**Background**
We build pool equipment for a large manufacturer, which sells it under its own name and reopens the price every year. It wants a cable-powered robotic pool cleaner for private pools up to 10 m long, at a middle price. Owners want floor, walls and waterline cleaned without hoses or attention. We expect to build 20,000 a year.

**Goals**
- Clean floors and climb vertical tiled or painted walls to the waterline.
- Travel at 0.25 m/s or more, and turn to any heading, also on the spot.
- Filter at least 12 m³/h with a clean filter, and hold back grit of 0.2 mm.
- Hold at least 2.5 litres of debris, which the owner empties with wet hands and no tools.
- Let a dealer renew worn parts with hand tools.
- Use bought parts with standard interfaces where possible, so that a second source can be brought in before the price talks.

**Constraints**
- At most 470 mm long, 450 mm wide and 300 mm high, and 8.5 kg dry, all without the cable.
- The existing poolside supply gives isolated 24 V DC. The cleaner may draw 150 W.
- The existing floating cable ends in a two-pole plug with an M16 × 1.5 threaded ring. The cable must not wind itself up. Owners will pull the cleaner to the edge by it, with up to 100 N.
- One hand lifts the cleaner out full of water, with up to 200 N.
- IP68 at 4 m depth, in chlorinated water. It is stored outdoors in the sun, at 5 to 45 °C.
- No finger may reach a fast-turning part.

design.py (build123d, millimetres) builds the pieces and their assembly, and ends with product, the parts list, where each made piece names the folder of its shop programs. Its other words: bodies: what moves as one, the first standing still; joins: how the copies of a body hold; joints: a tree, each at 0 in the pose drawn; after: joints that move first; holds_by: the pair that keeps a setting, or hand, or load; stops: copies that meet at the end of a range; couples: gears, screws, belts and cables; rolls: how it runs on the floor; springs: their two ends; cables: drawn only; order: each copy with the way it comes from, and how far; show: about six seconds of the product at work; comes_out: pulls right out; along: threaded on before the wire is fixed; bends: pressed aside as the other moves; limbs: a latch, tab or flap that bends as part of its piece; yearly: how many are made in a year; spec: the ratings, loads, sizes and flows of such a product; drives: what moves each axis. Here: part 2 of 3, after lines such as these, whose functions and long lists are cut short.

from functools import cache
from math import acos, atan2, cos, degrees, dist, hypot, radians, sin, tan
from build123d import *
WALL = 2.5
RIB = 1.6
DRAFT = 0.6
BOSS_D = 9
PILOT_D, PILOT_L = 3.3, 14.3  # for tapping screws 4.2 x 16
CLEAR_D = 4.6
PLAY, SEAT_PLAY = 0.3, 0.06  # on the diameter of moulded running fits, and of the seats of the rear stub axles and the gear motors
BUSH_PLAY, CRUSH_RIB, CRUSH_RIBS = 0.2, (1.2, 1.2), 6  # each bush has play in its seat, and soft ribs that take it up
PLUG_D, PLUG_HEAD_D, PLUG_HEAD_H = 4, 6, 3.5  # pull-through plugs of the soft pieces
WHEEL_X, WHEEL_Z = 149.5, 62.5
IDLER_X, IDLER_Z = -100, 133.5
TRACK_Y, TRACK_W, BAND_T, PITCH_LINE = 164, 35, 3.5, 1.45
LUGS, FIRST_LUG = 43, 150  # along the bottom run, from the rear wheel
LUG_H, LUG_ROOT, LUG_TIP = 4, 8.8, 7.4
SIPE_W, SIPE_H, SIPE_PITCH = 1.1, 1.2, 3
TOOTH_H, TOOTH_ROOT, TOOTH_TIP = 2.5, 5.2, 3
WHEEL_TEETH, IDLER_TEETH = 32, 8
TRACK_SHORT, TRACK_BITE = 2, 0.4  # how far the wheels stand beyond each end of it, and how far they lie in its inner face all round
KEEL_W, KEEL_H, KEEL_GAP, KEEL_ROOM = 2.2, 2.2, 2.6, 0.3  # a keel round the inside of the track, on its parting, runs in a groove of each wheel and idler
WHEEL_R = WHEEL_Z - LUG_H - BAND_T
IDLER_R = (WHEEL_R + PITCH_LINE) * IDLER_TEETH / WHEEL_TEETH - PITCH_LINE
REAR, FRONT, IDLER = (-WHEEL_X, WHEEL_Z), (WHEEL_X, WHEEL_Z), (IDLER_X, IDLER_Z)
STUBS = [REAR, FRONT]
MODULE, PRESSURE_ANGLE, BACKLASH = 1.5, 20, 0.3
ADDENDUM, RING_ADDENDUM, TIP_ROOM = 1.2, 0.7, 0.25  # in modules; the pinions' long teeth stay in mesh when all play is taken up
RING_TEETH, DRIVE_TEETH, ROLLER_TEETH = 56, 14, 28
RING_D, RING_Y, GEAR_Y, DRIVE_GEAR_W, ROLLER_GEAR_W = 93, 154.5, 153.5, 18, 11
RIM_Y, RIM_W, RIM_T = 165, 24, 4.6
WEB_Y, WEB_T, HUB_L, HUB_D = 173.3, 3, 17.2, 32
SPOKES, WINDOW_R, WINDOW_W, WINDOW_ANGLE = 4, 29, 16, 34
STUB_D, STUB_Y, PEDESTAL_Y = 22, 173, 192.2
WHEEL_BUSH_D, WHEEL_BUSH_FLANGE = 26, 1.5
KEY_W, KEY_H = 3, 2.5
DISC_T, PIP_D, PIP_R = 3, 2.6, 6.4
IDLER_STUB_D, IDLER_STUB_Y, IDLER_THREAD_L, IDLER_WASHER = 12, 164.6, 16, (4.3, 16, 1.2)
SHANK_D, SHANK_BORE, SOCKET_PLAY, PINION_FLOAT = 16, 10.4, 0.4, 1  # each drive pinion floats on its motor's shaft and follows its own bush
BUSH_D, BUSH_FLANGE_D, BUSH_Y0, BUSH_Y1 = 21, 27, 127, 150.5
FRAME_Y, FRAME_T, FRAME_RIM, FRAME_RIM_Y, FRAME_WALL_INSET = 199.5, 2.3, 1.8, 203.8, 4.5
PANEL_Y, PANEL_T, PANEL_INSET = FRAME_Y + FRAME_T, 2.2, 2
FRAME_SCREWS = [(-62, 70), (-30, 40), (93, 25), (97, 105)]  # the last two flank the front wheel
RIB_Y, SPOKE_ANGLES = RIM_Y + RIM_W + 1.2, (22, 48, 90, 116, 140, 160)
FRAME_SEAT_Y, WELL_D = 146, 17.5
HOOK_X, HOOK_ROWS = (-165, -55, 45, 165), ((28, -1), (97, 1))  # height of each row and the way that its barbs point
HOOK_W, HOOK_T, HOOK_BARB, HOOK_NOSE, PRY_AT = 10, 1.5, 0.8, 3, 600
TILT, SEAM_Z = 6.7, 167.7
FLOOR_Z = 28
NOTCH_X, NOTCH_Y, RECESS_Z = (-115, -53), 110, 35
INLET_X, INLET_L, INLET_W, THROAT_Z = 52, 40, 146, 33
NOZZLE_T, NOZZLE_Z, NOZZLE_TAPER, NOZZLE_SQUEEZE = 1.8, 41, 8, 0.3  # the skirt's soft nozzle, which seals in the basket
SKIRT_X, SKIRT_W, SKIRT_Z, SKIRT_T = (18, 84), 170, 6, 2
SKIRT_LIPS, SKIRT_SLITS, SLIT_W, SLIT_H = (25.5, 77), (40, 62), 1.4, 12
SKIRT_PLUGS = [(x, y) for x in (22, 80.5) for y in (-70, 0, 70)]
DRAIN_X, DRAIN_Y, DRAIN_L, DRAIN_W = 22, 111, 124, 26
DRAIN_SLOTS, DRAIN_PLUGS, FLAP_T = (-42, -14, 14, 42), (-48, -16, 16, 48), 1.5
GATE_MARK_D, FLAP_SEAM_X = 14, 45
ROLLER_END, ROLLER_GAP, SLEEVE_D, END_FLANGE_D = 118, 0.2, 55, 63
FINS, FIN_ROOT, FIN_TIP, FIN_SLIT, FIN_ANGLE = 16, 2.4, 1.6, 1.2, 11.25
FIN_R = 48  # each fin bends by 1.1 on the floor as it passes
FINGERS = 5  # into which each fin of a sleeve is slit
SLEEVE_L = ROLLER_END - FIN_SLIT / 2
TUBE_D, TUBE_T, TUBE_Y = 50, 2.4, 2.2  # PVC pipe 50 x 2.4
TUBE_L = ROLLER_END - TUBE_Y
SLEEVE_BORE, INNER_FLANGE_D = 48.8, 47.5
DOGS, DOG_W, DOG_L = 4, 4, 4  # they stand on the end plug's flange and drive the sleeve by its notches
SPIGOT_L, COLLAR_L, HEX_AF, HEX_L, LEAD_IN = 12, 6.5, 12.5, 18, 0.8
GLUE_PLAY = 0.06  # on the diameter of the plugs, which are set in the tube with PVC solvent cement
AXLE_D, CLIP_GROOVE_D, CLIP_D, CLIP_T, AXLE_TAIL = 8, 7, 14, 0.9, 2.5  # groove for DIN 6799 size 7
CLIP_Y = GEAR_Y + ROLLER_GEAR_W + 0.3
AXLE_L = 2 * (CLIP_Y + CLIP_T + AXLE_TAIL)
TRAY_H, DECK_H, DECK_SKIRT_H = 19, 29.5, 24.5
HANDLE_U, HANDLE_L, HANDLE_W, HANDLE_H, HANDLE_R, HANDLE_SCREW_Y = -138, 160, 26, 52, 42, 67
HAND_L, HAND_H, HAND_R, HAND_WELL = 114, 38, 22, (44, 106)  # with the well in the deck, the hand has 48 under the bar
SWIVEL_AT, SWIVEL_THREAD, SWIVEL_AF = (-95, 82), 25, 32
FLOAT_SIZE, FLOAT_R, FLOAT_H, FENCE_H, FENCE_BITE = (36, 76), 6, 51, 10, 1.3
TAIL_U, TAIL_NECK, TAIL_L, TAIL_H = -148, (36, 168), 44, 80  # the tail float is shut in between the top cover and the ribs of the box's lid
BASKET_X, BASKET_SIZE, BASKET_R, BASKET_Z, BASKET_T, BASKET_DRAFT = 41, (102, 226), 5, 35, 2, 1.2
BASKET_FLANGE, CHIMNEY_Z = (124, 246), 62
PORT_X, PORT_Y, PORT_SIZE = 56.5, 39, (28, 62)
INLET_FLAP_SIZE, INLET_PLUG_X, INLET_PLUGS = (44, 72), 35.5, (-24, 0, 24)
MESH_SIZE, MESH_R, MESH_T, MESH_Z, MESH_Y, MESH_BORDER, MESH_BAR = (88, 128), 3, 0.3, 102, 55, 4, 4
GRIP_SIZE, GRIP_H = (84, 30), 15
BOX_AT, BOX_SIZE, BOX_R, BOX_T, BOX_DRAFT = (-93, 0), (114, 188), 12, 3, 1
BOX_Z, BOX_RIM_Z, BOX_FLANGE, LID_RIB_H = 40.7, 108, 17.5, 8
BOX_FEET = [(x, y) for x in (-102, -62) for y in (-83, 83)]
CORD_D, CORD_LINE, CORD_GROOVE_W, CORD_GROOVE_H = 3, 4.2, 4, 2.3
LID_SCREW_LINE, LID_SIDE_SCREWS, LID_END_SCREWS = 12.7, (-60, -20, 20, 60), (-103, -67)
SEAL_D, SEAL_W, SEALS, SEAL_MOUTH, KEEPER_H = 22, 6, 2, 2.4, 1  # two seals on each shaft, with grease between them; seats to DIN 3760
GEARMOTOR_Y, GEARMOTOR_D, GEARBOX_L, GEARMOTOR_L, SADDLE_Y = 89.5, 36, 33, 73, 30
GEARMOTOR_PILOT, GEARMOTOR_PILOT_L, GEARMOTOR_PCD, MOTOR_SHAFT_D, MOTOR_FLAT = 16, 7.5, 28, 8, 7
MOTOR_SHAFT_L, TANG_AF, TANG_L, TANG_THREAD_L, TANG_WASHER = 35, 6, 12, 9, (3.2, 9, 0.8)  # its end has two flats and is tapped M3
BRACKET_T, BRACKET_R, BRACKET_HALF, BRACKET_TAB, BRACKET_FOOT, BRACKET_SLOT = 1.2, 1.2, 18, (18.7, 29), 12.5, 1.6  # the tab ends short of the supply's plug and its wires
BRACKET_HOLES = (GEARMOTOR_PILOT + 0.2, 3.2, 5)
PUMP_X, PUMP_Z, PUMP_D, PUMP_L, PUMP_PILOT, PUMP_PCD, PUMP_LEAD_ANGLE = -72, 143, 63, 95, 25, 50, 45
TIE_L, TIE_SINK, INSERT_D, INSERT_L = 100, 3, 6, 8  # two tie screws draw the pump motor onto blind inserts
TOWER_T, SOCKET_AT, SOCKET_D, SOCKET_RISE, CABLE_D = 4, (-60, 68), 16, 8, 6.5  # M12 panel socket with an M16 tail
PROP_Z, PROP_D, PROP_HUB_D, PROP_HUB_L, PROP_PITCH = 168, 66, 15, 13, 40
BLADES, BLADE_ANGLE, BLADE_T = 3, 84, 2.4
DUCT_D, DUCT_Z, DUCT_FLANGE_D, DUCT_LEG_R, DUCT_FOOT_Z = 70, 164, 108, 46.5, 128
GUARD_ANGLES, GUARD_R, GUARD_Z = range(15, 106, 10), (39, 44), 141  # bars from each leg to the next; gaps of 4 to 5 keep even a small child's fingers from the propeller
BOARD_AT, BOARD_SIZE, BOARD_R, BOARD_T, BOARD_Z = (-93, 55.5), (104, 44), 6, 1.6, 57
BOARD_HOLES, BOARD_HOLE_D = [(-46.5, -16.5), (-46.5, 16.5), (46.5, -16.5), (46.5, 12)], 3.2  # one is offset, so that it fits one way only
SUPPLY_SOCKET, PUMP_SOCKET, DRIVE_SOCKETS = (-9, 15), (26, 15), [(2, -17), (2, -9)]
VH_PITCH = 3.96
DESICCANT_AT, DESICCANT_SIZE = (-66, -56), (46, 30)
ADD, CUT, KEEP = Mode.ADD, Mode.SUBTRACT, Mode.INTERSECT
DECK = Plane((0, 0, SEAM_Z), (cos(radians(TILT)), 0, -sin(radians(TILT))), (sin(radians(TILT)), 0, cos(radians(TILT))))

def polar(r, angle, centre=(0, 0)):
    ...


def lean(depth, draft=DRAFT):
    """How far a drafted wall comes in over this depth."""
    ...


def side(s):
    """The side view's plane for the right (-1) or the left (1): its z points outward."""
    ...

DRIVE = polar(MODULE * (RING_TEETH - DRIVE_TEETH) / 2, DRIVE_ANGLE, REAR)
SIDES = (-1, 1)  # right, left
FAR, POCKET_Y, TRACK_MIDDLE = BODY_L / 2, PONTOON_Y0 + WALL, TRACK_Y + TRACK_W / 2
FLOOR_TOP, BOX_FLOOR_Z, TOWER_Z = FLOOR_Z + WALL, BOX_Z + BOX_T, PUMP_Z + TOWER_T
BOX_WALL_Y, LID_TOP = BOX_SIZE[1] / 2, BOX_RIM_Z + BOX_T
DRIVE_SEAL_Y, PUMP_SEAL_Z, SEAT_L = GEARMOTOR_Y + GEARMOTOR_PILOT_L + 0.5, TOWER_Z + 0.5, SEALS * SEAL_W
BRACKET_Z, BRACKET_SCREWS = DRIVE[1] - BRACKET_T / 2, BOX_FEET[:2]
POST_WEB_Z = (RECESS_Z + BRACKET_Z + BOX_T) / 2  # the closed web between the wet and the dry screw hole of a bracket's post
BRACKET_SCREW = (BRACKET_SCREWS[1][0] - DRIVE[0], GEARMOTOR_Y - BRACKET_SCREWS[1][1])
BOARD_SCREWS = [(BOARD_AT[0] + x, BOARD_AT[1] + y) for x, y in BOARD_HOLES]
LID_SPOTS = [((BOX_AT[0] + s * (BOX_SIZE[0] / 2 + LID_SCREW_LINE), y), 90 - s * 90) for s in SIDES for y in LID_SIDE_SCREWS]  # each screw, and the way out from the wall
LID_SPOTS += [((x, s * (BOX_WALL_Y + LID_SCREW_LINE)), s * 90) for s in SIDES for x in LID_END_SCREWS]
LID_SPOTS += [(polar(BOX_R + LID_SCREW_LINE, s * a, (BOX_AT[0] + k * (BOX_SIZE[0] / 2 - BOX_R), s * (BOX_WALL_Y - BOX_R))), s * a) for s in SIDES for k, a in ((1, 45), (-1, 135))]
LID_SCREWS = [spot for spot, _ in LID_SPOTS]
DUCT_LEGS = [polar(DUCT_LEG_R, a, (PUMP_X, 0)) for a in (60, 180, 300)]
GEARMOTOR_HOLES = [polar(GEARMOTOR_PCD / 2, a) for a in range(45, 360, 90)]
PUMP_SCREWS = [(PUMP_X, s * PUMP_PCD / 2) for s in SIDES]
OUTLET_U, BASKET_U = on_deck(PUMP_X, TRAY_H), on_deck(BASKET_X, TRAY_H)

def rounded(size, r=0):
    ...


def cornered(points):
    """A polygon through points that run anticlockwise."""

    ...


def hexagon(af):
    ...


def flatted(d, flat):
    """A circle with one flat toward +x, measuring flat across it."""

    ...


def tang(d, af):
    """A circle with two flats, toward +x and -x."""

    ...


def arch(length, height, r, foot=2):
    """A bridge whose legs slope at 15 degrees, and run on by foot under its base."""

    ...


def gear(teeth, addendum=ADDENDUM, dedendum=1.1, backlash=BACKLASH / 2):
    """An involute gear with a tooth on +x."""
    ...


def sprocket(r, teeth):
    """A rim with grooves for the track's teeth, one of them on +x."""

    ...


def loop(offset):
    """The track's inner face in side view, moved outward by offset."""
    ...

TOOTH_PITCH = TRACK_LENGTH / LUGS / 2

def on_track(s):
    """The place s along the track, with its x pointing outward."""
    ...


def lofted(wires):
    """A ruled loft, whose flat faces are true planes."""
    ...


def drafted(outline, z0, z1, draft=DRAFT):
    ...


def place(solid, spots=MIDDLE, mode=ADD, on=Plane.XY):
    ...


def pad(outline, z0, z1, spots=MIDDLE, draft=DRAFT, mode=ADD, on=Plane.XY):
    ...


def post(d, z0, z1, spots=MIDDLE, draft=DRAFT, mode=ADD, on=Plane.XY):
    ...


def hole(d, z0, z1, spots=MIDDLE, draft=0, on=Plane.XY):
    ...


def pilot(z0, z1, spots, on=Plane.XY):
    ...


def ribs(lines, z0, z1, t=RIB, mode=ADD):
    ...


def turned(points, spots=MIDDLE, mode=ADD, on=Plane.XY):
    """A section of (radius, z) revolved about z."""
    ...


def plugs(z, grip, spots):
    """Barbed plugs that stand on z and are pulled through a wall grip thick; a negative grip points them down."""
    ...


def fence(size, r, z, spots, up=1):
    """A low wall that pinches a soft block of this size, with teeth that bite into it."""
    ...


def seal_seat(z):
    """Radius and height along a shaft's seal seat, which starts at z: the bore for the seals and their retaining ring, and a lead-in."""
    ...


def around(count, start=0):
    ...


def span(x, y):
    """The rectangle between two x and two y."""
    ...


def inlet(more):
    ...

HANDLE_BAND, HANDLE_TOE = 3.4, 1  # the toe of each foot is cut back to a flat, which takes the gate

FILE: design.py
@cache
def make_handle():
    """An arch of I section in the xy plane, with a smooth, crowned band for the fingers."""
    half, inner, outer = HANDLE_W / 2, arch(HAND_L, HAND_H, HAND_R, 3), arch(HANDLE_L, HANDLE_H, HANDLE_R)
    spots = [(s * HANDLE_SCREW_Y, 0) for s in SIDES]
    with BuildPart() as pockets:
        pad(lambda grow: outer(grow - HANDLE_BAND), half + 1, WALL / 2, draft=1)
        pad(lambda grow: inner(grow + HANDLE_BAND - 0.3), half + 2, 0, draft=-1, mode=CUT)
        pad(span((-HANDLE_L, HANDLE_L), (-4, WALL)), half + 2, 0, draft=-1, mode=CUT)
        ribs([((0, 0), polar(HANDLE_L, a)) for a in (24, 42, 65, 90, 115, 138, 156)], 0, half + 2, 2, CUT)
        hole(BOSS_D - 0.6, 0, -PILOT_L - 2, spots, on=Plane.XZ)
    with BuildPart() as handle:
        pad(outer, 0, half, draft=3)
        pad(inner, 0, half + 1, draft=-5, mode=CUT)
        pad(rounded((HANDLE_L - 2 * HANDLE_TOE, HANDLE_L)), 0, half + 1, mode=KEEP)
        fillet(handle.edges().group_by(Axis.Z)[-1].filter_by(lambda edge: edge.center().Y > 0), 1)
        add(pockets.part, mode=CUT)
        mirror(about=Plane.XY)
        split(bisect_by=Plane.XZ, keep=Keep.BOTTOM)
        pilot(1, -PILOT_L, spots, Plane.XZ)
    return handle.part


def make_float():
    with BuildPart() as block:
        pad(rounded(FLOAT_SIZE, FLOAT_R), 0, FLOAT_H, draft=1)
        fillet(block.edges().group_by(Axis.Z)[-1], 3)
    return block.part


TAIL_STEP = FENCE_H + 0.5


def make_tail_float():
    """Its neck sits in a fence, and its body reaches back toward the tail."""
    with BuildPart() as block:
        pad(rounded((TAIL_L, TAIL_NECK[1]), FLOAT_R), TAIL_STEP, TAIL_H, [((TAIL_NECK[0] - TAIL_L) / 2, 0)], 1)
        fillet(block.edges().group_by(Axis.Z)[-1], 3)
        pad(rounded(TAIL_NECK, FLOAT_R), TAIL_STEP, 0, draft=1)
    return block.part


@cache
def make_inlet_skirt():
    (x0, x1), half, top = SKIRT_X, SKIRT_W / 2, FLOOR_Z - SKIRT_T
    with BuildPart() as skirt:
        pad(span(SKIRT_X, (-half, half)), FLOOR_Z, SKIRT_Z, draft=DRAFT)
        pad(span((x0 - 1, x1 + 1), (2.4 - half, half - 2.4)), top, SKIRT_Z - 1, draft=-DRAFT, mode=CUT)
        pad(rounded((2.6, SKIRT_W - 2)), top + 1, SKIRT_Z, [(x, 0) for x in SKIRT_LIPS], 1.5)
        pad(inlet(NOZZLE_T), FLOOR_Z, NOZZLE_Z, draft=NOZZLE_TAPER)
        pad(inlet(0.2), top - 1, NOZZLE_Z + 1, draft=NOZZLE_TAPER / 2, mode=CUT)
        pad(rounded((SLIT_W, 8)), SKIRT_Z + SLIT_H, SKIRT_Z - 1, [(x, s * half) for x in SKIRT_SLITS for s in (-1, 1)], -DRAFT, CUT)
        plugs(FLOOR_Z, WALL, SKIRT_PLUGS)
    return skirt.part


def make_drain_flap():
    with BuildPart() as flap:
        with BuildSketch():
            RectangleRounded(DRAIN_L, DRAIN_W, 8)
        extrude(amount=-FLAP_T)
        pad(rounded((SLIT_W, DRAIN_W + 2)), -FLAP_T - 1, 0.5 - FLAP_T, [(s * FLAP_SEAM_X, 0) for s in SIDES], 5, CUT)
        plugs(0, WALL, [(x, -8) for x in DRAIN_PLUGS])
    return flap.part


# Filter basket


def basket_wall(inset):
    return lambda grow: rounded(BASKET_SIZE, BASKET_R)(grow - inset)


def chimney(more):
    return inlet(NOZZLE_T - lean(BASKET_Z + BASKET_T - FLOOR_Z, NOZZLE_TAPER) - NOZZLE_SQUEEZE + more)


def mesh_planes():
    """The back of each mesh, with z pointing inward. It lies on the mould's core, and so is flush with the basket's inner face."""
    out, slope = lean(MESH_Z - BASKET_Z, BASKET_DRAFT) - BASKET_T + MESH_T, tan(radians(BASKET_DRAFT))
    planes = [Plane((BASKET_X + s * (BASKET_SIZE[0] / 2 + out), y, MESH_Z), (0, -s, 0), (-s, 0, slope)) for s in (-1, 1) for y in (-MESH_Y, MESH_Y)]
    return planes + [Plane((BASKET_X, s * (BASKET_SIZE[1] / 2 + out), MESH_Z), (s, 0, 0), (0, -s, slope)) for s in (-1, 1)]


@cache
def make_basket():
    here, top = [(BASKET_X, 0)], SEAM_Z + DECK_H + 10
    pane = [(size - 2 * MESH_BORDER - MESH_BAR) / 2 for size in MESH_SIZE]
    panes = [(a * (pane[0] + MESH_BAR) / 2, b * (pane[1] + MESH_BAR) / 2) for a in (-1, 1) for b in (-1, 1)]
    with BuildPart() as divider:
        pad(rounded((BASKET_SIZE[0] + 20, 4.2)), BASKET_Z + 1, top, here, 0.55)
        pad(basket_wall(1), BASKET_Z, top, here, -BASKET_DRAFT, KEEP)
        split(bisect_by=DECK.offset(GRIP_H), keep=Keep.BOTTOM)
    with BuildPart() as basket:
        pad(basket_wall(0), BASKET_Z, top, here, -BASKET_DRAFT)
        split(bisect_by=DECK.offset(TRAY_H + 1), keep=Keep.BOTTOM)
        pad(rounded(BASKET_FLANGE, 12), TRAY_H, TRAY_H + BASKET_T, [(BASKET_U, 0)], 8, on=DECK)
        pad(basket_wall(BASKET_T - lean(BASKET_T, BASKET_DRAFT)), BASKET_Z + BASKET_T, top, here, -BASKET_DRAFT, CUT)
        add(divider.part)
        # the chimney slips over the skirt's nozzle by a flared mouth, and has a port into each chamber
        pad(chimney(BASKET_T), BASKET_Z + 1, CHIMNEY_Z, draft=1)
        rows = [(BASKET_T, BASKET_Z), (0, BASKET_Z + BASKET_T), (-lean(CHIMNEY_Z - BASKET_Z - 2 * BASKET_T, 1), CHIMNEY_Z - BASKET_T)]
        add(lofted([chimney(0)(grow).outer_wire().moved(Pos(0, 0, z)) for grow, z in rows]), mode=CUT)
        pad(rounded(PORT_SIZE, 3), CHIMNEY_Z - 3, CHIMNEY_Z + 1, [(PORT_X, s * PORT_Y) for s in (-1, 1)], 0, CUT)
        hole(PLUG_D + 0.1, CHIMNEY_Z - 3, CHIMNEY_Z + 1, [(INLET_PLUG_X, s * PORT_Y + y) for s in (-1, 1) for y in INLET_PLUGS])
        for plane in mesh_planes():
            pad(rounded(pane, 3), 1, -BASKET_T - 1, panes, -3, CUT, plane)
            pad(rounded(MESH_SIZE, MESH_R), 0, MESH_T + 0.2, draft=0, mode=CUT, on=plane)
    return basket.part


def make_filter_mesh():
    with BuildPart() as mesh:
        with BuildSketch():
            RectangleRounded(*MESH_SIZE, MESH_R)
        extrude(amount=MESH_T)
    return mesh.part


def make_basket_grip():
    with BuildPart() as grip:
        pad(rounded(GRIP_SIZE, 8), -3, BASKET_T, draft=2)
        fillet(grip.edges().group_by(Axis.Z)[-1], 1.5)
        pad(lambda g: rounded(GRIP_SIZE, 8)(g - BASKET_T), -4, 0, draft=2, mode=CUT)
        pad(rounded((6, 8)), -4, 0, [(s * GRIP_SIZE[0] / 2, 0) for s in (-1, 1)], 2, CUT)
        ribs([((6 - GRIP_SIZE[0] / 2, y), (GRIP_SIZE[0] / 2 - 6, y)) for y in (-1.7, 1.7)], 1, -3)
    return grip.part


def make_inlet_flap():
    with BuildPart() as flap:
        with BuildSketch():
            RectangleRounded(*INLET_FLAP_SIZE, 4)
        extrude(amount=FLAP_T)
        plugs(0, -BASKET_T, [(INLET_PLUG_X - INLET_X, y) for y in INLET_PLUGS])
    return flap.part


# Running gear


@cache
def make_track():
    teeth = [on_track(FIRST_LUG + k * TOOTH_PITCH) for k in range(2 * LUGS)]
    lug = [(1, -LUG_ROOT / 2), (BAND_T, -LUG_ROOT / 2), (BAND_T + LUG_H, -LUG_TIP / 2)]
    for y in (-SIPE_PITCH / 2, SIPE_PITCH / 2):
        lug += [(BAND_T + LUG_H, y - SIPE_W / 2), (BAND_T + LUG_H - SIPE_H, y - SIPE_W / 2), (BAND_T + LUG_H - SIPE_H, y + SIPE_W / 2), (BAND_T + LUG_H, y + SIPE_W / 2)]
    lug += [(BAND_T + LUG_H, LUG_TIP / 2), (BAND_T, LUG_ROOT / 2), (1, LUG_ROOT / 2)]
    tip = -TOOTH_H - TRACK_BITE
    tooth = [(tip, TOOTH_TIP / 2), (tip, -TOOTH_TIP / 2), (0.5 - TRACK_BITE, -TOOTH_ROOT / 2 - 0.2), (0.5 - TRACK_BITE, TOOTH_ROOT / 2 + 0.2)]
    middle = TRACK_W / 2
    with BuildPart() as track:  # drafted from its middle to both edges
        pad(loop(BAND_T), middle, TRACK_W)
        pad(cornered(lug), middle, TRACK_W, teeth[::2])
        pad(loop(-TRACK_BITE), middle, TRACK_W, draft=-DRAFT, mode=CUT)
        with BuildPart():
            pad(loop(1), middle, middle + KEEL_W / 2, draft=0)
            pad(loop(-KEEL_H), middle, middle + KEEL_W / 2, draft=-20, mode=CUT)
        pad(cornered(tooth), middle, TRACK_W, teeth)
        mirror(about=Plane.XY.offset(middle))
    return track.part


KEEL_Z = TRACK_MIDDLE - WEB_Y


def toothed_rim(r, teeth, inner, keel, outer):
    """Two rows of grooves for the track's teeth, and between them the groove for its keel."""
    pad(sprocket(r, teeth), keel - KEEL_GAP / 2, inner)
    pad(sprocket(r, teeth), keel + KEEL_GAP / 2, outer)
    post(2 * (r - KEEL_H - KEEL_ROOM), keel - KEEL_GAP / 2, keel + KEEL_GAP / 2, draft=0)


@cache
def make_wheel():
    inner, outer, ring, bore = RIM_Y - WEB_Y, RIM_Y + RIM_W - WEB_Y, RING_Y - WEB_Y, WHEEL_BUSH_D + PLAY
    rim_d = 2 * (WHEEL_R - RIM_T)
    with BuildPart() as wheel:
        toothed_rim(WHEEL_R, WHEEL_TEETH, inner, KEEL_Z, outer)
        hole(rim_d, outer, WEB_T, draft=DRAFT)
        hole(rim_d - 0.4, inner, 0, draft=DRAFT)
        post(RING_D, 0, ring)
        teeth = gear(RING_TEETH, ADDENDUM + TIP_ROOM, RING_ADDENDUM, -BACKLASH / 2)
        pad(lambda grow: teeth(grow - lean(WEB_Y - GEAR_Y)), 0, ring - 1, draft=-DRAFT, mode=CUT)  # its draft and the pinions' match, so that the flanks bear over their whole width
        post(HUB_D, WEB_T, HUB_L)
        ribs([(polar(HUB_D / 2 - 1, a), polar(rim_d / 2 + 1, a)) for a in range(0, 360, 360 // SPOKES)], WEB_T - 1, WEB_T + 8, 2.2)
        hole(bore, HUB_L, 0, draft=DRAFT)
        with BuildSketch():
            with PolarLocations(0, SPOKES, 180 / SPOKES):
                SlotArc(Edge.make_three_point_arc(*[polar(WINDOW_R, k * WINDOW_ANGLE / 2) for k in (-1, 0, 1)]), WINDOW_W)
        extrude(amount=WEB_T, mode=CUT)
    return wheel.part


def make_wheel_bush():
    length, flange = PEDESTAL_Y - STUB_Y, PEDESTAL_Y - STUB_Y - WHEEL_BUSH_FLANGE
    bore = (STUB_D + BUSH_PLAY) / 2
    with BuildPart() as bush:
        turned([(bore - lean(length), 0), (WHEEL_BUSH_D / 2 - 0.6, 0), (WHEEL_BUSH_D / 2 - lean(flange - 0.5), 0.5), (WHEEL_BUSH_D / 2, flange), (HUB_D / 2, flange), (HUB_D / 2, length), (bore, length)])
        pad(rounded(CRUSH_RIB), 0, length - 1, [turn * Pos((STUB_D + CRUSH_RIB[0]) / 2 - lean(length), 0) for turn in around(CRUSH_RIBS, 30)])
        post(KEY_W, length, length + KEY_H, [(s * (HUB_D + STUB_D - 2) / 4, 0) for s in (-1, 1)], 3)
    return bush.part


def make_wheel_disc():
    with BuildPart() as disc:
        turned([(CLEAR_D / 2, 0), (HUB_D / 2, 0), (HUB_D / 2, 1 - DISC_T), (HUB_D / 2 - 1, -DISC_T), (CLEAR_D / 2, -DISC_T)])
        post(PIP_D, 0, 2, [(s * PIP_R, 0) for s in (-1, 1)], 3)
    return disc.part


@cache
def make_idler():
    with BuildPart() as idler:
        toothed_rim(IDLER_R, IDLER_TEETH, 0, TRACK_MIDDLE - RIM_Y, RIM_W)
        hole(IDLER_STUB_D + PLAY, RIM_W, 0, draft=DRAFT)
    return idler.part


def pinion_blank(teeth, width, shank):
    """The teeth and the journal of a pinion, whose z counts outward from the back of its teeth."""
    pad(gear(teeth), 0, width)
    post(SHANK_D, 0, -shank)


ROLLER_SHANK = GEAR_Y - ROLLER_END - COLLAR_L - 0.2
DRIVE_SHANK = GEAR_Y - GEARMOTOR_Y - MOTOR_SHAFT_L + TANG_L - PINION_FLOAT
DRIVE_SEAT = GEARMOTOR_Y + MOTOR_SHAFT_L - GEAR_Y - PINION_FLOAT  # the washer on the shaft's end keeps the pinion on, and doesn't clamp it


@cache
def make_drive_pinion():
    socket = tang(MOTOR_SHAFT_D + SOCKET_PLAY, TANG_AF + SOCKET_PLAY)
    with BuildPart() as pinion:
        pinion_blank(DRIVE_TEETH, DRIVE_GEAR_W, DRIVE_SHANK)
        hole(SHANK_BORE + 0.8, DRIVE_GEAR_W, DRIVE_SEAT, draft=DRAFT)
        pad(socket, DRIVE_SEAT, -DRIVE_SHANK - 1, draft=-DRAFT, mode=CUT)
        pad(lambda grow: socket(grow + LEAD_IN), -DRIVE_SHANK, LEAD_IN - DRIVE_SHANK, draft=45, mode=CUT)
    return pinion.part


@cache
def make_roller_pinion():
    root, end = MODULE * (ROLLER_TEETH / 2 - 1.25), -ROLLER_SHANK - HEX_L
    with BuildPart() as pinion:
        pinion_blank(ROLLER_TEETH, ROLLER_GEAR_W, ROLLER_SHANK)
        add(lofted([hexagon(HEX_AF)(grow).outer_wire().moved(Pos(0, 0, z)) for grow, z in ((0, -ROLLER_SHANK), (-lean(HEX_L - 1), end + 1), (-lean(HEX_L) - 0.4, end))]))
        hole(2 * (root - WALL), ROLLER_GEAR_W, WEB_T, draft=2)
        post(SHANK_D, WEB_T, ROLLER_GEAR_W)  # its hub brings the axle's clip out to the face, where an applicator reaches it
        hole(SHANK_BORE, ROLLER_GEAR_W, -ROLLER_SHANK + 2, draft=DRAFT)
        hole(AXLE_D + PLAY + 0.3, -ROLLER_SHANK + 2, end, draft=0.5)
    return pinion.part


def make_pinion_bush():
    flange, length, bore = GEAR_Y - BUSH_Y1 - 0.4, BUSH_Y1 - BUSH_Y0, (SHANK_D + PLAY) / 2
    with BuildPart() as bush:
        turned([(bore - lean(length + flange), -length), (BUSH_D / 2 - 0.8, -length), (BUSH_D / 2 - lean(length - 0.5), 0.5 - length), (BUSH_D / 2, 0), (BUSH_FLANGE_D / 2, 0), (BUSH_FLANGE_D / 2, flange), (bore + 0.4, flange), (bore, flange - 0.4)])
        pad(rounded(CRUSH_RIB), 0, 2 - length, [turn * Pos((BUSH_D + BUSH_PLAY - CRUSH_RIB[0]) / 2, 0) for turn in around(CRUSH_RIBS, 30)])
        pad(rounded((3.2, KEY_W)), 0, -KEY_H, [(BUSH_D / 2 + 1, 0)], 2)
    return bush.part


def hook_spots():
    """Each hook's place, with its y along the barb."""
    return [Location((x, z), 0 if way > 0 else 180) for x in HOOK_X for z, way in HOOK_ROWS]


@cache
def make_right_side_frame():
    inner, outer = RIB_Y, FRAME_Y + FRAME_T
    high, low, front_low, front_high = FRAME_SCREWS
    lines = [((-FAR, z + way * (RIB / 2 + 0.25)), (FAR, z + way * (RIB / 2 + 0.25))) for z, way in HOOK_ROWS] + [((-FAR, WHEEL_Z), (FAR, WHEEL_Z))]
    lines += [((x, 0), (x, SEAM_Z)) for x in (-WHEEL_X, IDLER_X, 10)]
    lines += [(polar(-80, s * 32, REAR), polar(105, s * 32, REAR)) for s in SIDES]
    # spokes from the front stub and a lattice between the wells keep the frame from twisting under the roller's gear
    lines += [(FRONT, polar(90, s * a, FRONT)) for a in SPOKE_ANGLES for s in SIDES]
    lines += [(front_low, front_high), (front_low, (10, WHEEL_Z)), (front_high, (10, WHEEL_Z)), (high, IDLER), (low, (10, WHEEL_Z))]
    with BuildPart() as web:
        ribs(lines, FRAME_Y + 1, inner, RIB + 0.2)
        pad(loop(-FRAME_WALL_INSET - 1), FRAME_Y + 1, inner, mode=KEEP)
        hole(HUB_D + 3, PEDESTAL_Y, inner - 1, STUBS, -5)
    with BuildPart() as frame:
        pad(loop(0.3), FRAME_Y, FRAME_RIM_Y, draft=2)
        fillet(frame.edges().group_by(Axis.Z)[-1], 0.8)
        pad(loop(0.3 - FRAME_RIM), outer, FRAME_RIM_Y + 1, draft=-2, mode=CUT)
        pad(loop(-FRAME_WALL_INSET), FRAME_Y + 1, inner)
        pad(loop(-FRAME_WALL_INSET - RIB - 0.2), FRAME_Y, inner - 1, draft=-DRAFT, mode=CUT)
        add(web.part)
        # hollow stub axles for the wheels and the idler; the rear one runs on into the chassis' socket, and is screwed there
        r, foot = STUB_D / 2, PEDESTAL_Y
        for spot, end in ((REAR, FRAME_SEAT_Y), (FRONT, STUB_Y)):
            turned([(0, FRAME_Y + 1), (HUB_D / 2 + 1.7, FRAME_Y + 1), (HUB_D / 2 + 1.6, foot), (r, foot), (r - lean(foot - end - 0.5), end + 0.5), (r - lean(foot - end) - 0.5, end), (0, end)], [spot])
            boss = [(BOSS_D / 2 - 0.3, end + WALL), (BOSS_D / 2 - 0.5, end + PILOT_L + 2), (0, end + PILOT_L + 2)] if spot == FRONT else [(0, end + WALL)]
            turned([(0, outer + 1), (HUB_D / 2 - 1, outer + 1), (HUB_D / 2 - 1.2, foot + WALL), (r - WALL, foot + WALL), (r - WALL - lean(foot - end), end + WALL), *boss], [spot], CUT)
        hole(CLEAR_D, FRAME_SEAT_Y - 1, FRAME_SEAT_Y + 4, [REAR])
        pilot(STUB_Y - 1, STUB_Y + PILOT_L, [FRONT])
        hole(PIP_D + 0.2, STUB_Y - 1, STUB_Y + WALL + 1, [(WHEEL_X + s * PIP_R, WHEEL_Z) for s in SIDES])
        hole(KEY_W + 0.2, foot - 1, foot + WALL + 1, [(x + s * (HUB_D + STUB_D - 2) / 4, z) for x, z in STUBS for s in SIDES])
        r, shoulder = IDLER_STUB_D / 2, RIM_Y + RIM_W + 0.3
        turned([(0, FRAME_Y + 1), (r + 2.2, FRAME_Y + 1), (r + 2, shoulder), (r, shoulder), (r - lean(shoulder - IDLER_STUB_Y - 0.5), IDLER_STUB_Y + 0.5), (r - 0.7, IDLER_STUB_Y), (0, IDLER_STUB_Y)], [IDLER])
        turned([(0, outer + 1), (r - 0.2, outer + 1), (r - 0.4, shoulder + WALL), (r - 2.2, shoulder + WALL), (r - 2.4, IDLER_STUB_Y + IDLER_THREAD_L), (0, IDLER_STUB_Y + IDLER_THREAD_L)], [IDLER], CUT)
        pilot(IDLER_STUB_Y - 1, IDLER_STUB_Y + IDLER_THREAD_L + 1, [IDLER])
        # wells for the screws; each sits over a boss of the chassis
        post(WELL_D, FRAME_Y + 1, FRAME_SEAT_Y - 2.2, FRAME_SCREWS, 1)
        hole(WELL_D - 2 * FRAME_T, outer + 1, FRAME_SEAT_Y + WALL, FRAME_SCREWS, 1)
        hole(BOSS_D + 0.15, FRAME_SEAT_Y, FRAME_SEAT_Y - 3, FRAME_SCREWS, -8)
        hole(CLEAR_D, FRAME_SEAT_Y - 1, FRAME_SEAT_Y + 4, FRAME_SCREWS)
        # windows for the panel's hooks, and a notch where a blade gets under the panel
        pad(rounded((12, 10)), outer - 0.8, FRAME_RIM_Y + 1, [on_track(PRY_AT)], -2, CUT)
        pad(span((-HOOK_W / 2 - 0.6, HOOK_W / 2 + 0.6), (-HOOK_T - 2.2, 0.15)), FRAME_Y - 0.01, outer + 1, hook_spots(), 0, CUT)
    return frame.part


def make_left_side_frame():
    with BuildPart() as frame:
        mirror(make_right_side_frame(), Plane.XY)
    return frame.part


HOOK_Y = RIB_Y - 0.1 - HOOK_BARB  # the barb's crest; its back slopes at 45 degrees, so that it lets go when pried


@cache
def make_right_side_panel():
    with BuildPart() as hook:
        with BuildSketch(Plane.YZ):
            Polygon((-HOOK_T - 0.3, PANEL_Y + 1), (0.1 - HOOK_T, HOOK_Y - HOOK_NOSE), (-0.6, HOOK_Y - HOOK_NOSE), (HOOK_BARB + 0.2, HOOK_Y - 0.5), (HOOK_BARB + 0.2, HOOK_Y), (0, HOOK_Y + HOOK_BARB + 0.2), (0, PANEL_Y + 1), align=None)
        extrude(amount=HOOK_W, both=True)
        pad(rounded((HOOK_W, HOOK_W)), PANEL_Y + 1, HOOK_Y - HOOK_NOSE, draft=1, mode=KEEP)
    with BuildPart() as panel:
        pad(loop(-PANEL_INSET), PANEL_Y, PANEL_Y + PANEL_T, draft=2)
        fillet(panel.edges().group_by(Axis.Z)[-1], 0.8)
        place(hook.part, hook_spots())
    return panel.part


def make_left_side_panel():
    with BuildPart() as panel:
        mirror(make_right_side_panel(), Plane.XY)
    return panel.part


# Rollers


def dogs(play, z, way, reach=SLEEVE_D / 2):
    """The dogs of an end plug, each between two fins; with play, the sleeve's notches for them."""
    foot = SLEEVE_BORE / 2 - 0.5 if play else TUBE_D / 2 + 0.2
    dog = drafted(span((foot, reach), (-DOG_W / 2 - play, DOG_W / 2 + play)), z, z + way * (DOG_L + play), 2)
    return [dog.moved(turn) for turn in around(DOGS, 180 / FINS)]


@cache
def make_brush_sleeve():
    """It is alike at both ends, and is stretched on the tube by 2.5 % there and by 4.5 % in the middle, to which its bore narrows."""
    half, root = SLEEVE_L / 2, SLEEVE_D / 2
    fin = cornered([(root - 1, -FIN_ROOT / 2), (FIN_R, -FIN_TIP / 2), (FIN_R, FIN_TIP / 2), (root - 1, FIN_ROOT / 2)])
    slits = [(k + 0.5) * ROLLER_END / FINGERS for k in range(FINGERS // 2)]
    flare = FIN_SLIT / 2 + lean(FIN_R - root)
    with BuildPart() as fins:
        pad(fin, 0, half, around(FINS), 0)
        for z in slits:
            turned([(root + 1, z - FIN_SLIT / 2), (FIN_R + 1, z - flare), (FIN_R + 1, z + flare), (root + 1, z + FIN_SLIT / 2)], mode=CUT)
    with BuildPart() as sleeve:
        post(SLEEVE_D, 0, half, draft=0)
        add(fins.part)
        hole(SLEEVE_BORE, half, 0, draft=0.5)
        add(dogs(0.1, half, -1, root + 1), mode=CUT)
        mirror(about=Plane.XY)
    return sleeve.part


def make_roller_tube():
    with BuildPart() as tube:
        post(TUBE_D, 0, TUBE_L, draft=0)
        hole(TUBE_D - 2 * TUBE_T, 0, TUBE_L)
    return tube.part


def spigot():
    """The part of a plug that enters the tube, toward -z."""
    r = TUBE_D / 2 - TUBE_T - GLUE_PLAY / 2
    turned([(r - 2.2, 0), (r, 0), (r - 0.12, 1 - SPIGOT_L), (r - 0.6, -SPIGOT_L), (r - 2.05, -SPIGOT_L)])


@cache
def make_end_plug():
    floor = COLLAR_L - HEX_L - 0.4
    with BuildPart() as plug:
        turned([(0, 0), (END_FLANGE_D / 2, 0), (END_FLANGE_D / 2, WALL), (9.8, WALL), (9.6, COLLAR_L), (0, COLLAR_L)])
        spigot()
        add(dogs(0, 0, -1))
        post(19.4, 0, floor - WALL)
        ribs([(polar(8, a), polar(TUBE_D / 2 - TUBE_T - 1, a)) for a in range(30, 360, 60)], 0, -8, 2)
        pad(hexagon(HEX_AF + 0.25), COLLAR_L, floor, mode=CUT)
        pad(hexagon(HEX_AF + 2 * LEAD_IN), COLLAR_L, COLLAR_L - LEAD_IN, draft=45, mode=CUT)
        hole(AXLE_D + PLAY, floor - WALL - 1, 0)
        hole(4, -1, WALL + 1, [polar(TUBE_D / 2 - 7.5, a) for a in range(0, 360, 60)])  # they flood and drain the tube
    return plug.part


@cache
def make_inner_plug():
    """Its flange lies within the sleeve's bore, and leads the sleeve onto the tube."""
    face = TUBE_Y - ROLLER_GAP
    with BuildPart() as plug:
        post(INNER_FLANGE_D, 0, face, draft=0)
        spigot()
        post(13.6, 0, -SPIGOT_L)
        ribs([(polar(6, a), polar(TUBE_D / 2 - TUBE_T - 1, a)) for a in range(30, 360, 60)], 0, -8, 1.8)
        hole(AXLE_D + PLAY - 0.1, -SPIGOT_L, face, draft=-DRAFT)
    return plug.part


def make_roller_axle():
    r, end, groove = AXLE_D / 2, AXLE_L / 2, CLIP_Y + CLIP_T + 0.1
    half = [(r, CLIP_Y), (CLIP_GROOVE_D / 2, CLIP_Y), (CLIP_GROOVE_D / 2, groove), (r, groove), (r, end - 0.5), (r - 0.5, end), (0, end)]
    with BuildPart() as axle:
        turned([(x, -z) for x, z in half[::-1]] + half)
    return axle.part


# Motor unit


def box_outline(more):
    return lambda grow: rounded(BOX_SIZE, BOX_R)(grow + more).moved(Pos(*BOX_AT))

@cache
def make_motor_box():
    flange_top, x0, x1 = BOX_RIM_Z - CORD_GROOVE_H, BOX_AT[0] - BOX_SIZE[0] / 2, BOX_AT[0] + BOX_SIZE[0] / 2
    with BuildPart() as box:
        pad(box_outline(BOX_T), BOX_RIM_Z, BOX_Z, draft=BOX_DRAFT)
        fillet(box.edges().group_by(Axis.Z)[0], 4)
        pad(box_outline(BOX_FLANGE), flange_top, flange_top - BOX_T, draft=2)
        pad(box_outline(CORD_LINE + CORD_GROOVE_W / 2 + 1.8), flange_top - 1, BOX_RIM_Z, draft=2)
        post(BOSS_D, BOX_RIM_Z, BOX_RIM_Z - PILOT_L - 2, LID_SCREWS, 1)
        ribs([(spot, polar(1 - LID_SCREW_LINE, a, spot)) for spot, a in LID_SPOTS], flange_top - 1, BOX_RIM_Z - PILOT_L - 1, 2.4)  # each boss is tied to the wall
        with BuildSketch(Plane.XY.offset(flange_top)):  # the gasket's groove
            add(box_outline(CORD_LINE + CORD_GROOVE_W / 2)(0))
            add(box_outline(CORD_LINE - CORD_GROOVE_W / 2)(0), mode=CUT)
        extrude(amount=CORD_GROOVE_H, mode=CUT)
        for s in SIDES:
            post(SEAL_D + 2 * BOX_T + 0.6, BOX_WALL_Y, DRIVE_SEAL_Y + SEAT_L + SEAL_MOUTH, [(-s * DRIVE[0], DRIVE[1])], 1, on=side(s))
        with BuildPart(mode=CUT) as room:
            pad(box_outline(0), BOX_RIM_Z, BOX_FLOOR_Z, draft=BOX_DRAFT)
            fillet(room.edges().group_by(Axis.Z)[0], 1.5)
        # one pin forms the bore for a gear motor's pilot and the seat of its seals, so that the shaft runs true in the lips
        r = (GEARMOTOR_PILOT + SEAT_PLAY) / 2
        for s in SIDES:
            turned([(0, BOX_WALL_Y - 3), (r, BOX_WALL_Y - 3), (r, DRIVE_SEAL_Y), *seal_seat(DRIVE_SEAL_Y)], [(-s * DRIVE[0], DRIVE[1])], CUT, side(s))
        pilot(BOX_RIM_Z + 1, BOX_RIM_Z - PILOT_L, LID_SCREWS)
        # feet, whose screw holes end in closed domes; the rear two rise on as posts for the gear motors' brackets
        post(BOSS_D + 0.4, BOX_Z + 1, RECESS_Z + WALL, BOX_FEET, 1)
        post(BOSS_D, BOX_FLOOR_Z - 1, BOX_FLOOR_Z + 9.5, BOX_FEET[2:], 1)
        post(BOSS_D, BOX_FLOOR_Z - 1, BRACKET_Z, BRACKET_SCREWS, 0.5)
        ribs([((x, y), (x, y * (BOX_WALL_Y + 0.5) / abs(y))) for x, y in BRACKET_SCREWS], BOX_FLOOR_Z - 1, DRIVE[1] - BRACKET_HALF - 1, 2.2)
        pilot(RECESS_Z, BOX_FLOOR_Z + 7, BOX_FEET[2:])
        pilot(RECESS_Z, POST_WEB_Z - BOX_T, BRACKET_SCREWS)
        pilot(BRACKET_Z + 1, POST_WEB_Z, BRACKET_SCREWS)
        # posts for the board, ribs against the water's pressure, and saddles for the tails of the three motors
        post(6.8, BOX_FLOOR_Z - 1, BOARD_Z, BOARD_SCREWS, 1)
        hole(2.3, BOARD_Z + 1, BOX_FLOOR_Z + 1, BOARD_SCREWS, DRAFT)
        ribs([((x0, y), (x1, y)) for y in (-36, 46, 61)], BOX_FLOOR_Z - 1, BOX_FLOOR_Z + 7, 2.2)
        fence(DESICCANT_SIZE, 4, BOX_FLOOR_Z, [DESICCANT_AT])
        ribs([[polar(PUMP_D / 2 + k, a, (PUMP_X, 0)) for k in (0.3, 4.5)] for a in (0, 120, 240)], BOX_FLOOR_Z - 1, PUMP_Z - PUMP_L + 6, 2.4)
        ribs([((x0, s * SADDLE_Y), (DRIVE[0] + 14, s * SADDLE_Y)) for s in SIDES], BOX_FLOOR_Z - 1, DRIVE[1] - 12, 2.4)
        hole(GEARMOTOR_D + 0.2, -SADDLE_Y - 3, SADDLE_Y + 3, [DRIVE], on=Plane.XZ)
    return box.part


@cache
def make_box_lid():
    top, crest, pump, x0, (w, l) = LID_TOP, LID_TOP + LID_RIB_H, [(PUMP_X, 0)], BOX_AT[0], BOX_SIZE
    r, seal, mouth = PUMP_D / 2 + 1, PUMP_SEAL_Z, PUMP_SEAL_Z + SEAT_L + SEAL_MOUTH
    with BuildPart() as lid:
        pad(box_outline(BOX_FLANGE), BOX_RIM_Z, top, draft=2)
        pad(box_outline(-0.3), BOX_RIM_Z, BOX_RIM_Z - 2.5, draft=5)  # the register
        pad(box_outline(-2.3), BOX_RIM_Z, BOX_RIM_Z - 3, draft=-5, mode=CUT)
        # a rib runs round over the gasket, and a gusset leads from it past each side of each screw
        pad(box_outline(CORD_LINE + 1.3), top - 1, crest)
        pad(box_outline(CORD_LINE - 1.3), top, crest + 1, draft=-DRAFT, mode=CUT)
        pad(span((CORD_LINE - LID_SCREW_LINE - 1.2, 2), (-1, 1)), top - 1, crest - 2, [Location(spot, a) * Pos(0, s * 5.8) for spot, a in LID_SPOTS for s in SIDES])
        ribs([((x0 - w / 2 - CORD_LINE, y), (x0 + w / 2 + CORD_LINE, y)) for y in (-50, 50)] + [((x, -l / 2 - CORD_LINE), (x, l / 2 + CORD_LINE)) for x in (-130, -92)], top - 1, crest, 2.2)
        ribs([((DRIVE[0] - 10, s * SADDLE_Y), (DRIVE[0] + 10, s * SADDLE_Y)) for s in SIDES], BOX_RIM_Z + 1, DRIVE[1] + GEARMOTOR_D / 2 + 0.2, 2.2)  # they keep the gear motors in their saddles
        turned([(0, top - 1), (r + BOX_T + 0.6, top - 1), (r + BOX_T, TOWER_Z - 2), (r + BOX_T - 2, TOWER_Z), (SEAL_D / 2 + BOX_T + 0.3, TOWER_Z), (SEAL_D / 2 + BOX_T, mouth), (0, mouth)], pump)
        post(2 * INSERT_D + 0.4, TOWER_Z - 1, PUMP_Z + INSERT_L + 2 + BOX_T, PUMP_SCREWS, 1)
        post(SOCKET_D + 16, top - 1, top + SOCKET_RISE, [SOCKET_AT], 2)  # it lifts the plug's ring above the ribs
        turned([(0, BOX_RIM_Z), (r + 0.6, BOX_RIM_Z), (r, PUMP_Z), (PUMP_PILOT / 2 + 0.06, PUMP_Z), (PUMP_PILOT / 2 + 0.03, PUMP_Z + 2.2), (MOTOR_SHAFT_D / 2 + 1.5, PUMP_Z + 2.2), (MOTOR_SHAFT_D / 2 + 1.5, seal), *seal_seat(seal)], pump, CUT)
        hole(INSERT_D, PUMP_Z, PUMP_Z + INSERT_L + 2, PUMP_SCREWS)
        post(BOSS_D + 0.4, top - 1, DUCT_FOOT_Z, DUCT_LEGS)
        pilot(DUCT_FOOT_Z + 1, top + 1, DUCT_LEGS)
        hole(CLEAR_D + 0.2, BOX_RIM_Z - 1, top + 1, LID_SCREWS)
        hole(SOCKET_D + 10, BOX_RIM_Z, BOX_RIM_Z + SOCKET_RISE, [SOCKET_AT], 2)
        hole(SOCKET_D + 0.2, BOX_RIM_Z, top + SOCKET_RISE + 1, [SOCKET_AT])
    return lid.part


@cache
def make_right_motor_bracket():
    """Its z runs along the gear motor's shaft, from the gearbox's face. Its tab lies level with the axis, on a post of the box."""
    t, r, half, (x0, x1) = BRACKET_T, BRACKET_R, BRACKET_HALF, BRACKET_TAB
    with BuildPart() as bracket:
        with BuildSketch(Plane.YZ.offset(x0)) as section:
            Polygon((half, 0), (half, t), (-t / 2, t), (-t / 2, -BRACKET_FOOT), (t / 2, -BRACKET_FOOT), (t / 2, 0), align=None)
            fillet(section.vertices().sort_by_distance((-t / 2, t, 0))[0], r + t)
            fillet(section.vertices().sort_by_distance((t / 2, 0, 0))[0], r)
        extrude(amount=x1 - x0)
        pad(span((-half, x0), (-half, half)), 0, t, draft=0)
        pad(span((x0 - BRACKET_SLOT, x0), (-half, t / 2 + r + BRACKET_SLOT)), 0, t, draft=0, mode=CUT)
        hole(BRACKET_HOLES[0], -1, t + 1)
        hole(BRACKET_HOLES[1], -1, t + 1, GEARMOTOR_HOLES)
        hole(BRACKET_HOLES[2], -t, t, [(BRACKET_SCREW[0], -BRACKET_SCREW[1])], on=Plane.XZ)
    return bracket.part


def make_left_motor_bracket():
    with BuildPart() as bracket:
        mirror(make_right_motor_bracket(), Plane.XZ)
    return bracket.part


BLADE_Z = 0.6


def helicoid(r0, r1, z0, z1, start=0, end=BLADE_ANGLE):
    """A radial section carried along the propeller's right-hand helix."""
    angles = [start + k * (end - start) / 8 for k in range(9)]
    return Solid.make_loft([Wire.make_polygon([(*polar(r, a), z + PROP_PITCH * a / 360) for r, z in ((r0, z0), (r1, z0), (r1, z1), (r0, z1))]) for a in angles])


@cache
def make_propeller():
    with BuildPart() as propeller:
        place(helicoid(PROP_HUB_D / 2 - 1.5, PROP_D / 2, BLADE_Z, BLADE_Z + BLADE_T), around(BLADES))
        post(PROP_HUB_D, 0, PROP_HUB_L)
        pad(flatted(MOTOR_SHAFT_D + 0.1, MOTOR_FLAT + 0.1), 0, PROP_HUB_L, draft=-DRAFT, mode=CUT)
    return propeller.part


@cache
def make_duct():
    r, pump, top = DUCT_D / 2, [(PUMP_X, 0)], DUCT_Z + 40
    with BuildPart() as duct:
        turned([(0, DUCT_Z), (DUCT_FLANGE_D / 2, DUCT_Z), (DUCT_FLANGE_D / 2, DUCT_Z + WALL), (r + WALL + 1.5, DUCT_Z + WALL), (r + WALL, DUCT_Z + WALL + 1.5), (r + WALL - 0.4, top), (0, top)], pump)
        split(bisect_by=DECK.offset(TRAY_H), keep=Keep.BOTTOM)
        post(BOSS_D + 4.8, DUCT_Z + 1, DUCT_FOOT_Z - 1.5, DUCT_LEGS)
        ribs([[polar(q, leg + a, pump[0]) for q in GUARD_R] for leg in (60, 180, 300) for a in GUARD_ANGLES], DUCT_Z + 1, GUARD_Z, 2.4)
        turned([(0, DUCT_Z), (r + 3, DUCT_Z), (r + 1, DUCT_Z + 1), (r, DUCT_Z + 3), (r - 0.4, top), (0, top)], pump, CUT)
        hole(BOSS_D + 0.6, DUCT_Z + WALL + 1, DUCT_FOOT_Z + WALL, DUCT_LEGS, DRAFT)
        hole(BOSS_D + 0.3, DUCT_FOOT_Z, DUCT_FOOT_Z - 2, DUCT_LEGS, -5)
        hole(CLEAR_D, DUCT_FOOT_Z - 1, DUCT_Z, DUCT_LEGS)
    return duct.part


def make_control_board():
    with BuildPart() as board:
        with BuildSketch():
            RectangleRounded(*BOARD_SIZE, BOARD_R)
            with Locations(*BOARD_HOLES):
                Circle(BOARD_HOLE_D / 2, mode=CUT)
            with Locations(SUPPLY_SOCKET, PUMP_SOCKET):  # for the pins of the JST VH headers
                with GridLocations(VH_PITCH, 0, 2, 1):
                    Circle(0.85, mode=CUT)
        extrude(amount=BOARD_T)
    return board.part


# Bought pieces


def make_pan_screw(d, length, head_d, head_h, tip, point):
    """A pan head with a cross recess, and a shank that ends in a cone tip long and point across."""
    with BuildPart() as screw:
        turned([(0, -length), (point / 2, -length), (d / 2, tip - length), (d / 2, 0), (head_d / 2, 0), (head_d / 2, 0.55 * head_h), (0.32 * head_d, head_h), (0, head_h)])
        pad(rounded((0.55 * head_d, 0.14 * head_d)), head_h, 0.4 * head_h, [Rot(0, 0, 0), Rot(0, 0, 90)], 5, CUT)
    return screw.part


def make_tapping_screw(d, length):
    return make_pan_screw(d, length, 1.9 * d, 0.83 * d, 0.8 * d, 0.2 * d)


def make_m3_screw(length):
    return make_pan_screw(3, length, 5.6, 2.4, 0.36, 2.28)


def make_tie_screw():
    """A socket cap screw M5."""
    with BuildPart() as screw:
        turned([(0, -TIE_L), (1.9, -TIE_L), (2.5, 0.6 - TIE_L), (2.5, 0), (4.25, 0), (4.25, 4.5), (3.85, 5), (0, 5)])
        pad(hexagon(4), 5, 2.25, draft=0, mode=CUT)
    return screw.part


def make_washer(bore, outside, t):
    with BuildPart() as washer:
        turned([(bore / 2, 0), (outside / 2, 0), (outside / 2, t), (bore / 2, t)])
    return washer.part


def make_insert():
    with BuildPart() as insert:
        post(INSERT_D, 0, -INSERT_L, draft=0)
        hole(5, 0, -INSERT_L)
    return insert.part


def make_nut(d, af, h, collar=0):
    with BuildPart() as nut:
        pad(hexagon(af), 0, h, draft=0)
        if collar:
            post(0.94 * af, h, h + collar, draft=20)
        hole(d, 0, h + collar)
    return nut.part


def make_e_clip():
    with BuildPart() as clip:
        add(make_washer(CLIP_GROOVE_D, CLIP_D, CLIP_T))
        pad(cornered([(0, -2.9), (CLIP_D, -3.4), (CLIP_D, 3.4), (0, 2.9)]), 0, CLIP_T, draft=0, mode=CUT)
    return clip.part


def make_shaft_seal(d):
    """Its open side, with the lip's spring, faces +z."""
    r, h, w = d / 2, (SEAL_D - d) / 2, SEAL_W
    ring = [(0.93, 0), (1, 0.1), (1, 0.9), (0.93, 1), (0.76, 1), (0.72, 0.95), (0.72, 0.28)]
    lip = [(0.3, 0.28), (0.25, 0.42), (0.3, 0.56), (0.3, 0.76), (0.36, 0.8), (0.36, 0.88), (0.3, 0.95), (0.23, 0.95), (0, 0.72), (0.205, 0.28), (0.22, 0)]
    with BuildPart() as seal:
        turned([(r + a * h, b * w) for a, b in ring] + [(r + a * w, b * w) for a, b in lip])
    return seal.part


def make_seal_ring():
    """A push-in retaining ring, whose raised tabs bite into the bore."""
    r, t = SEAL_D / 2 + 0.03, 0.3
    with BuildPart() as ring:
        turned([(7.5, 0), (r - 1, 0), (r, KEEPER_H - t), (r, KEEPER_H), (r - 1.1, t), (7.5, t)])
        pad(span((r - 1.5, r + 1), (-1.2, 1.2)), -1, KEEPER_H + 1, around(8), 0, CUT)
    return ring.part


def make_box_gasket():
    """An O-ring as it lies in its groove, before the lid squeezes it."""
    path = box_outline(CORD_LINE)(0).outer_wire()
    with BuildPart() as gasket:
        with BuildSketch(Plane(path @ 0, z_dir=path % 0)):
            Circle(CORD_D / 2)
        sweep(path=path)
    return gasket.part


GEARBOX_TAPPED_L, CARRIER_D, CARRIER_Z = 7, 18, (-6, -8)
LEAD_FROM_END, LEAD_ANGLE = 4, -90  # each lead leaves downward, since the end caps all but meet while the second motor goes in


def make_gearbox():
    with BuildPart() as box:
        post(GEARMOTOR_D, -GEARBOX_L, 0, draft=0)
        post(GEARMOTOR_PILOT, 0, GEARMOTOR_PILOT_L, draft=0)  # it holds the outer of the shaft's two ball bearings
        chamfer(box.edges().group_by(Axis.Z)[-1] + box.edges().group_by(Axis.Z)[0], 0.5)
        hole(3, 0, -GEARBOX_TAPPED_L, GEARMOTOR_HOLES)
        hole(MOTOR_SHAFT_D + 0.1, -GEARBOX_TAPPED_L, GEARMOTOR_PILOT_L)
        hole(CARRIER_D + 0.2, CARRIER_Z[0] + 0.05, CARRIER_Z[1] - 0.05)
    return box.part


def make_drive_motor():
    """Its driver and Hall sensors lie under the end cap, which the lead leaves at the side."""
    with BuildPart() as motor:
        post(GEARMOTOR_D - 0.1, -GEARBOX_L, -GEARMOTOR_L, draft=0)
        fillet(motor.edges().group_by(Axis.Z)[0], 1)
        hole(4.2, GEARMOTOR_D / 2, GEARMOTOR_D / 2 - 2, [(0, LEAD_FROM_END - GEARMOTOR_L)], on=Plane.YZ)
    return motor.part


def make_gearmotor_shaft():
    r, step = MOTOR_SHAFT_D / 2, MOTOR_SHAFT_L - TANG_L
    with BuildPart() as shaft:
        turned([(0, -GEARBOX_TAPPED_L), (r, -GEARBOX_TAPPED_L), (r, MOTOR_SHAFT_L - 1.5), (r - 0.5, MOTOR_SHAFT_L), (0, MOTOR_SHAFT_L)])
        post(CARRIER_D, *CARRIER_Z, draft=0)  # the last planet carrier
        pad(rounded((MOTOR_SHAFT_D, MOTOR_SHAFT_D)), step, MOTOR_SHAFT_L, [(s * (r + TANG_AF / 2), 0) for s in SIDES], 0, CUT)
        hole(3, MOTOR_SHAFT_L, MOTOR_SHAFT_L - TANG_THREAD_L)
    return shaft.part


PUMP_HOLES = [(x - PUMP_X, y) for x, y in PUMP_SCREWS]
ROTOR_D, ROTOR_Z = 38, (-16, -72)


def make_pump_motor():
    r = PUMP_D / 2
    with BuildPart() as motor:
        turned([(0, 2), (PUMP_PILOT / 2 - 0.3, 2), (PUMP_PILOT / 2, 1.7), (PUMP_PILOT / 2, 0), (r - 0.6, 0), (r, -0.6), (r, -9), (r - 0.4, -9), (r - 0.4, 16 - PUMP_L), (r, 16 - PUMP_L), (r, 2 - PUMP_L), (r - 2, -PUMP_L), (0, -PUMP_L)])
        pad(rounded((9, 16), 1), 4 - PUMP_L, 13 - PUMP_L, [Location(polar(r, PUMP_LEAD_ANGLE), PUMP_LEAD_ANGLE)], 0)  # where its two leads leave the brush holder
        hole(5.5, 0, -PUMP_L, PUMP_HOLES)
        hole(10.5, -PUMP_L, TIE_SINK - PUMP_L, PUMP_HOLES)
        hole(MOTOR_SHAFT_D + 0.1, 3, 4 - PUMP_L)
        hole(ROTOR_D + 2, ROTOR_Z[0] + 2, ROTOR_Z[1] - 2)
    return motor.part


PROP_SEAT, PUMP_THREAD_L = PROP_Z - PUMP_Z, 11
PUMP_SHOULDER = PROP_SEAT + PROP_HUB_L - 0.2  # the nut nips the hub, and then draws the washer onto this


def make_pump_rotor():
    r, end = MOTOR_SHAFT_D / 2, PUMP_SHOULDER
    with BuildPart() as rotor:
        turned([(0, 4.1 - PUMP_L), (r, 4.1 - PUMP_L), (r, end - 1.2), (r - 0.4, end), (0, end)])  # with a lead-in for the seals
        post(ROTOR_D, *ROTOR_Z, draft=0)
        pad(rounded((MOTOR_SHAFT_D, MOTOR_SHAFT_D)), PROP_SEAT, end, [(MOTOR_FLAT, 0)], 0, CUT)
        post(6, end, end + PUMP_THREAD_L, draft=0)
    return rotor.part


SOCKET_FACE, SOCKET_TAIL, SOCKET_CUP, SOCKET_NUT = 4, 15, 4, (19, 3)
MATE_D, MATE_L, ELBOW_D, ELBOW_H, ELBOW_ARM = 12, 8.5, 19, 26, 29


def make_box_socket():
    r, floor = SOCKET_D / 2, SOCKET_FACE - MATE_L - 0.5
    flange = [(r, 1.2), (r + 1.8, 1.2), (r + 1.8, 0), (10, 0), (10, SOCKET_FACE)]
    with BuildPart() as socket:
        turned([(0, -SOCKET_TAIL), (r, -SOCKET_TAIL), *flange, (MATE_D / 2, SOCKET_FACE), (MATE_D / 2, floor), (4.2, floor), (4.2, SOCKET_FACE - 0.5), (0, SOCKET_FACE - 0.5)])
        post(1.4, -SOCKET_TAIL, -SOCKET_TAIL - SOCKET_CUP, [polar(2.75, a) for a in range(45, 360, 90)], 0)  # solder cups
    return socket.part


def make_socket_o_ring():
    with BuildPart() as ring:
        with Locations((0, 0, 0.45)):
            Torus(SOCKET_D / 2 + 0.9, 0.75)
    return ring.part


def make_cable_plug():
    with BuildPart() as plug:
        turned([(4.35, 0.4), (5, 0.4), (5, 14.1), (ELBOW_D / 2, 14.1), (ELBOW_D / 2, ELBOW_H + 7.5), (ELBOW_D / 2 - 2, ELBOW_H + ELBOW_D / 2), (0, ELBOW_H + ELBOW_D / 2), (0, MATE_L + 0.5), (4.35, MATE_L + 0.5)])
        post(ELBOW_D - 1.6, 0, ELBOW_ARM, [(0, ELBOW_H)], 0, on=Plane.YZ)
        hole(CABLE_D, ELBOW_ARM, ELBOW_ARM - 12, [(0, ELBOW_H)], on=Plane.YZ)
    return plug.part


def make_plug_ring():
    with BuildPart() as ring:
        turned([(5.1, 0), (MATE_D / 2 - 0.4, 0), (MATE_D / 2, 0.4), (MATE_D / 2, MATE_L), (10, MATE_L), (10, 14), (5.1, 14)])
    return ring.part


SWIVEL_THREAD_L, SWIVEL_HEX_H, SWIVEL_DROP, SWIVEL_NUT_H = 11, 8, 28, 6
COUPLING_D, COUPLING_Z, COUPLING_L = 16, SWIVEL_THREAD_L + 3, 12  # M16 x 1.5, for the threaded ring of the floating cable's plug


def swivel_journal(play):
    """Radius and height along the rotor's two bearings and the collar between them, which takes the cable's pull."""
    r, collar = 8 + play, 10.5 + play
    return [(0, 6 - SWIVEL_DROP - play), (r, 6 - SWIVEL_DROP - play), (r, -12 - play), (collar, -12 - play), (collar, play - 8), (r, play - 8), (r, SWIVEL_THREAD_L + 0.1)]


def make_swivel_body():
    """Its hexagon hangs below z = 0, against the underside of the deck."""
    with BuildPart() as body:
        pad(hexagon(SWIVEL_AF), 0, -SWIVEL_HEX_H, draft=0)
        post(SWIVEL_AF - 4, 0, -SWIVEL_DROP, draft=0)
        post(SWIVEL_THREAD, 0, SWIVEL_THREAD_L, draft=0)
        turned([*swivel_journal(0.05), (0, SWIVEL_THREAD_L + 0.1)], mode=CUT)
    return body.part
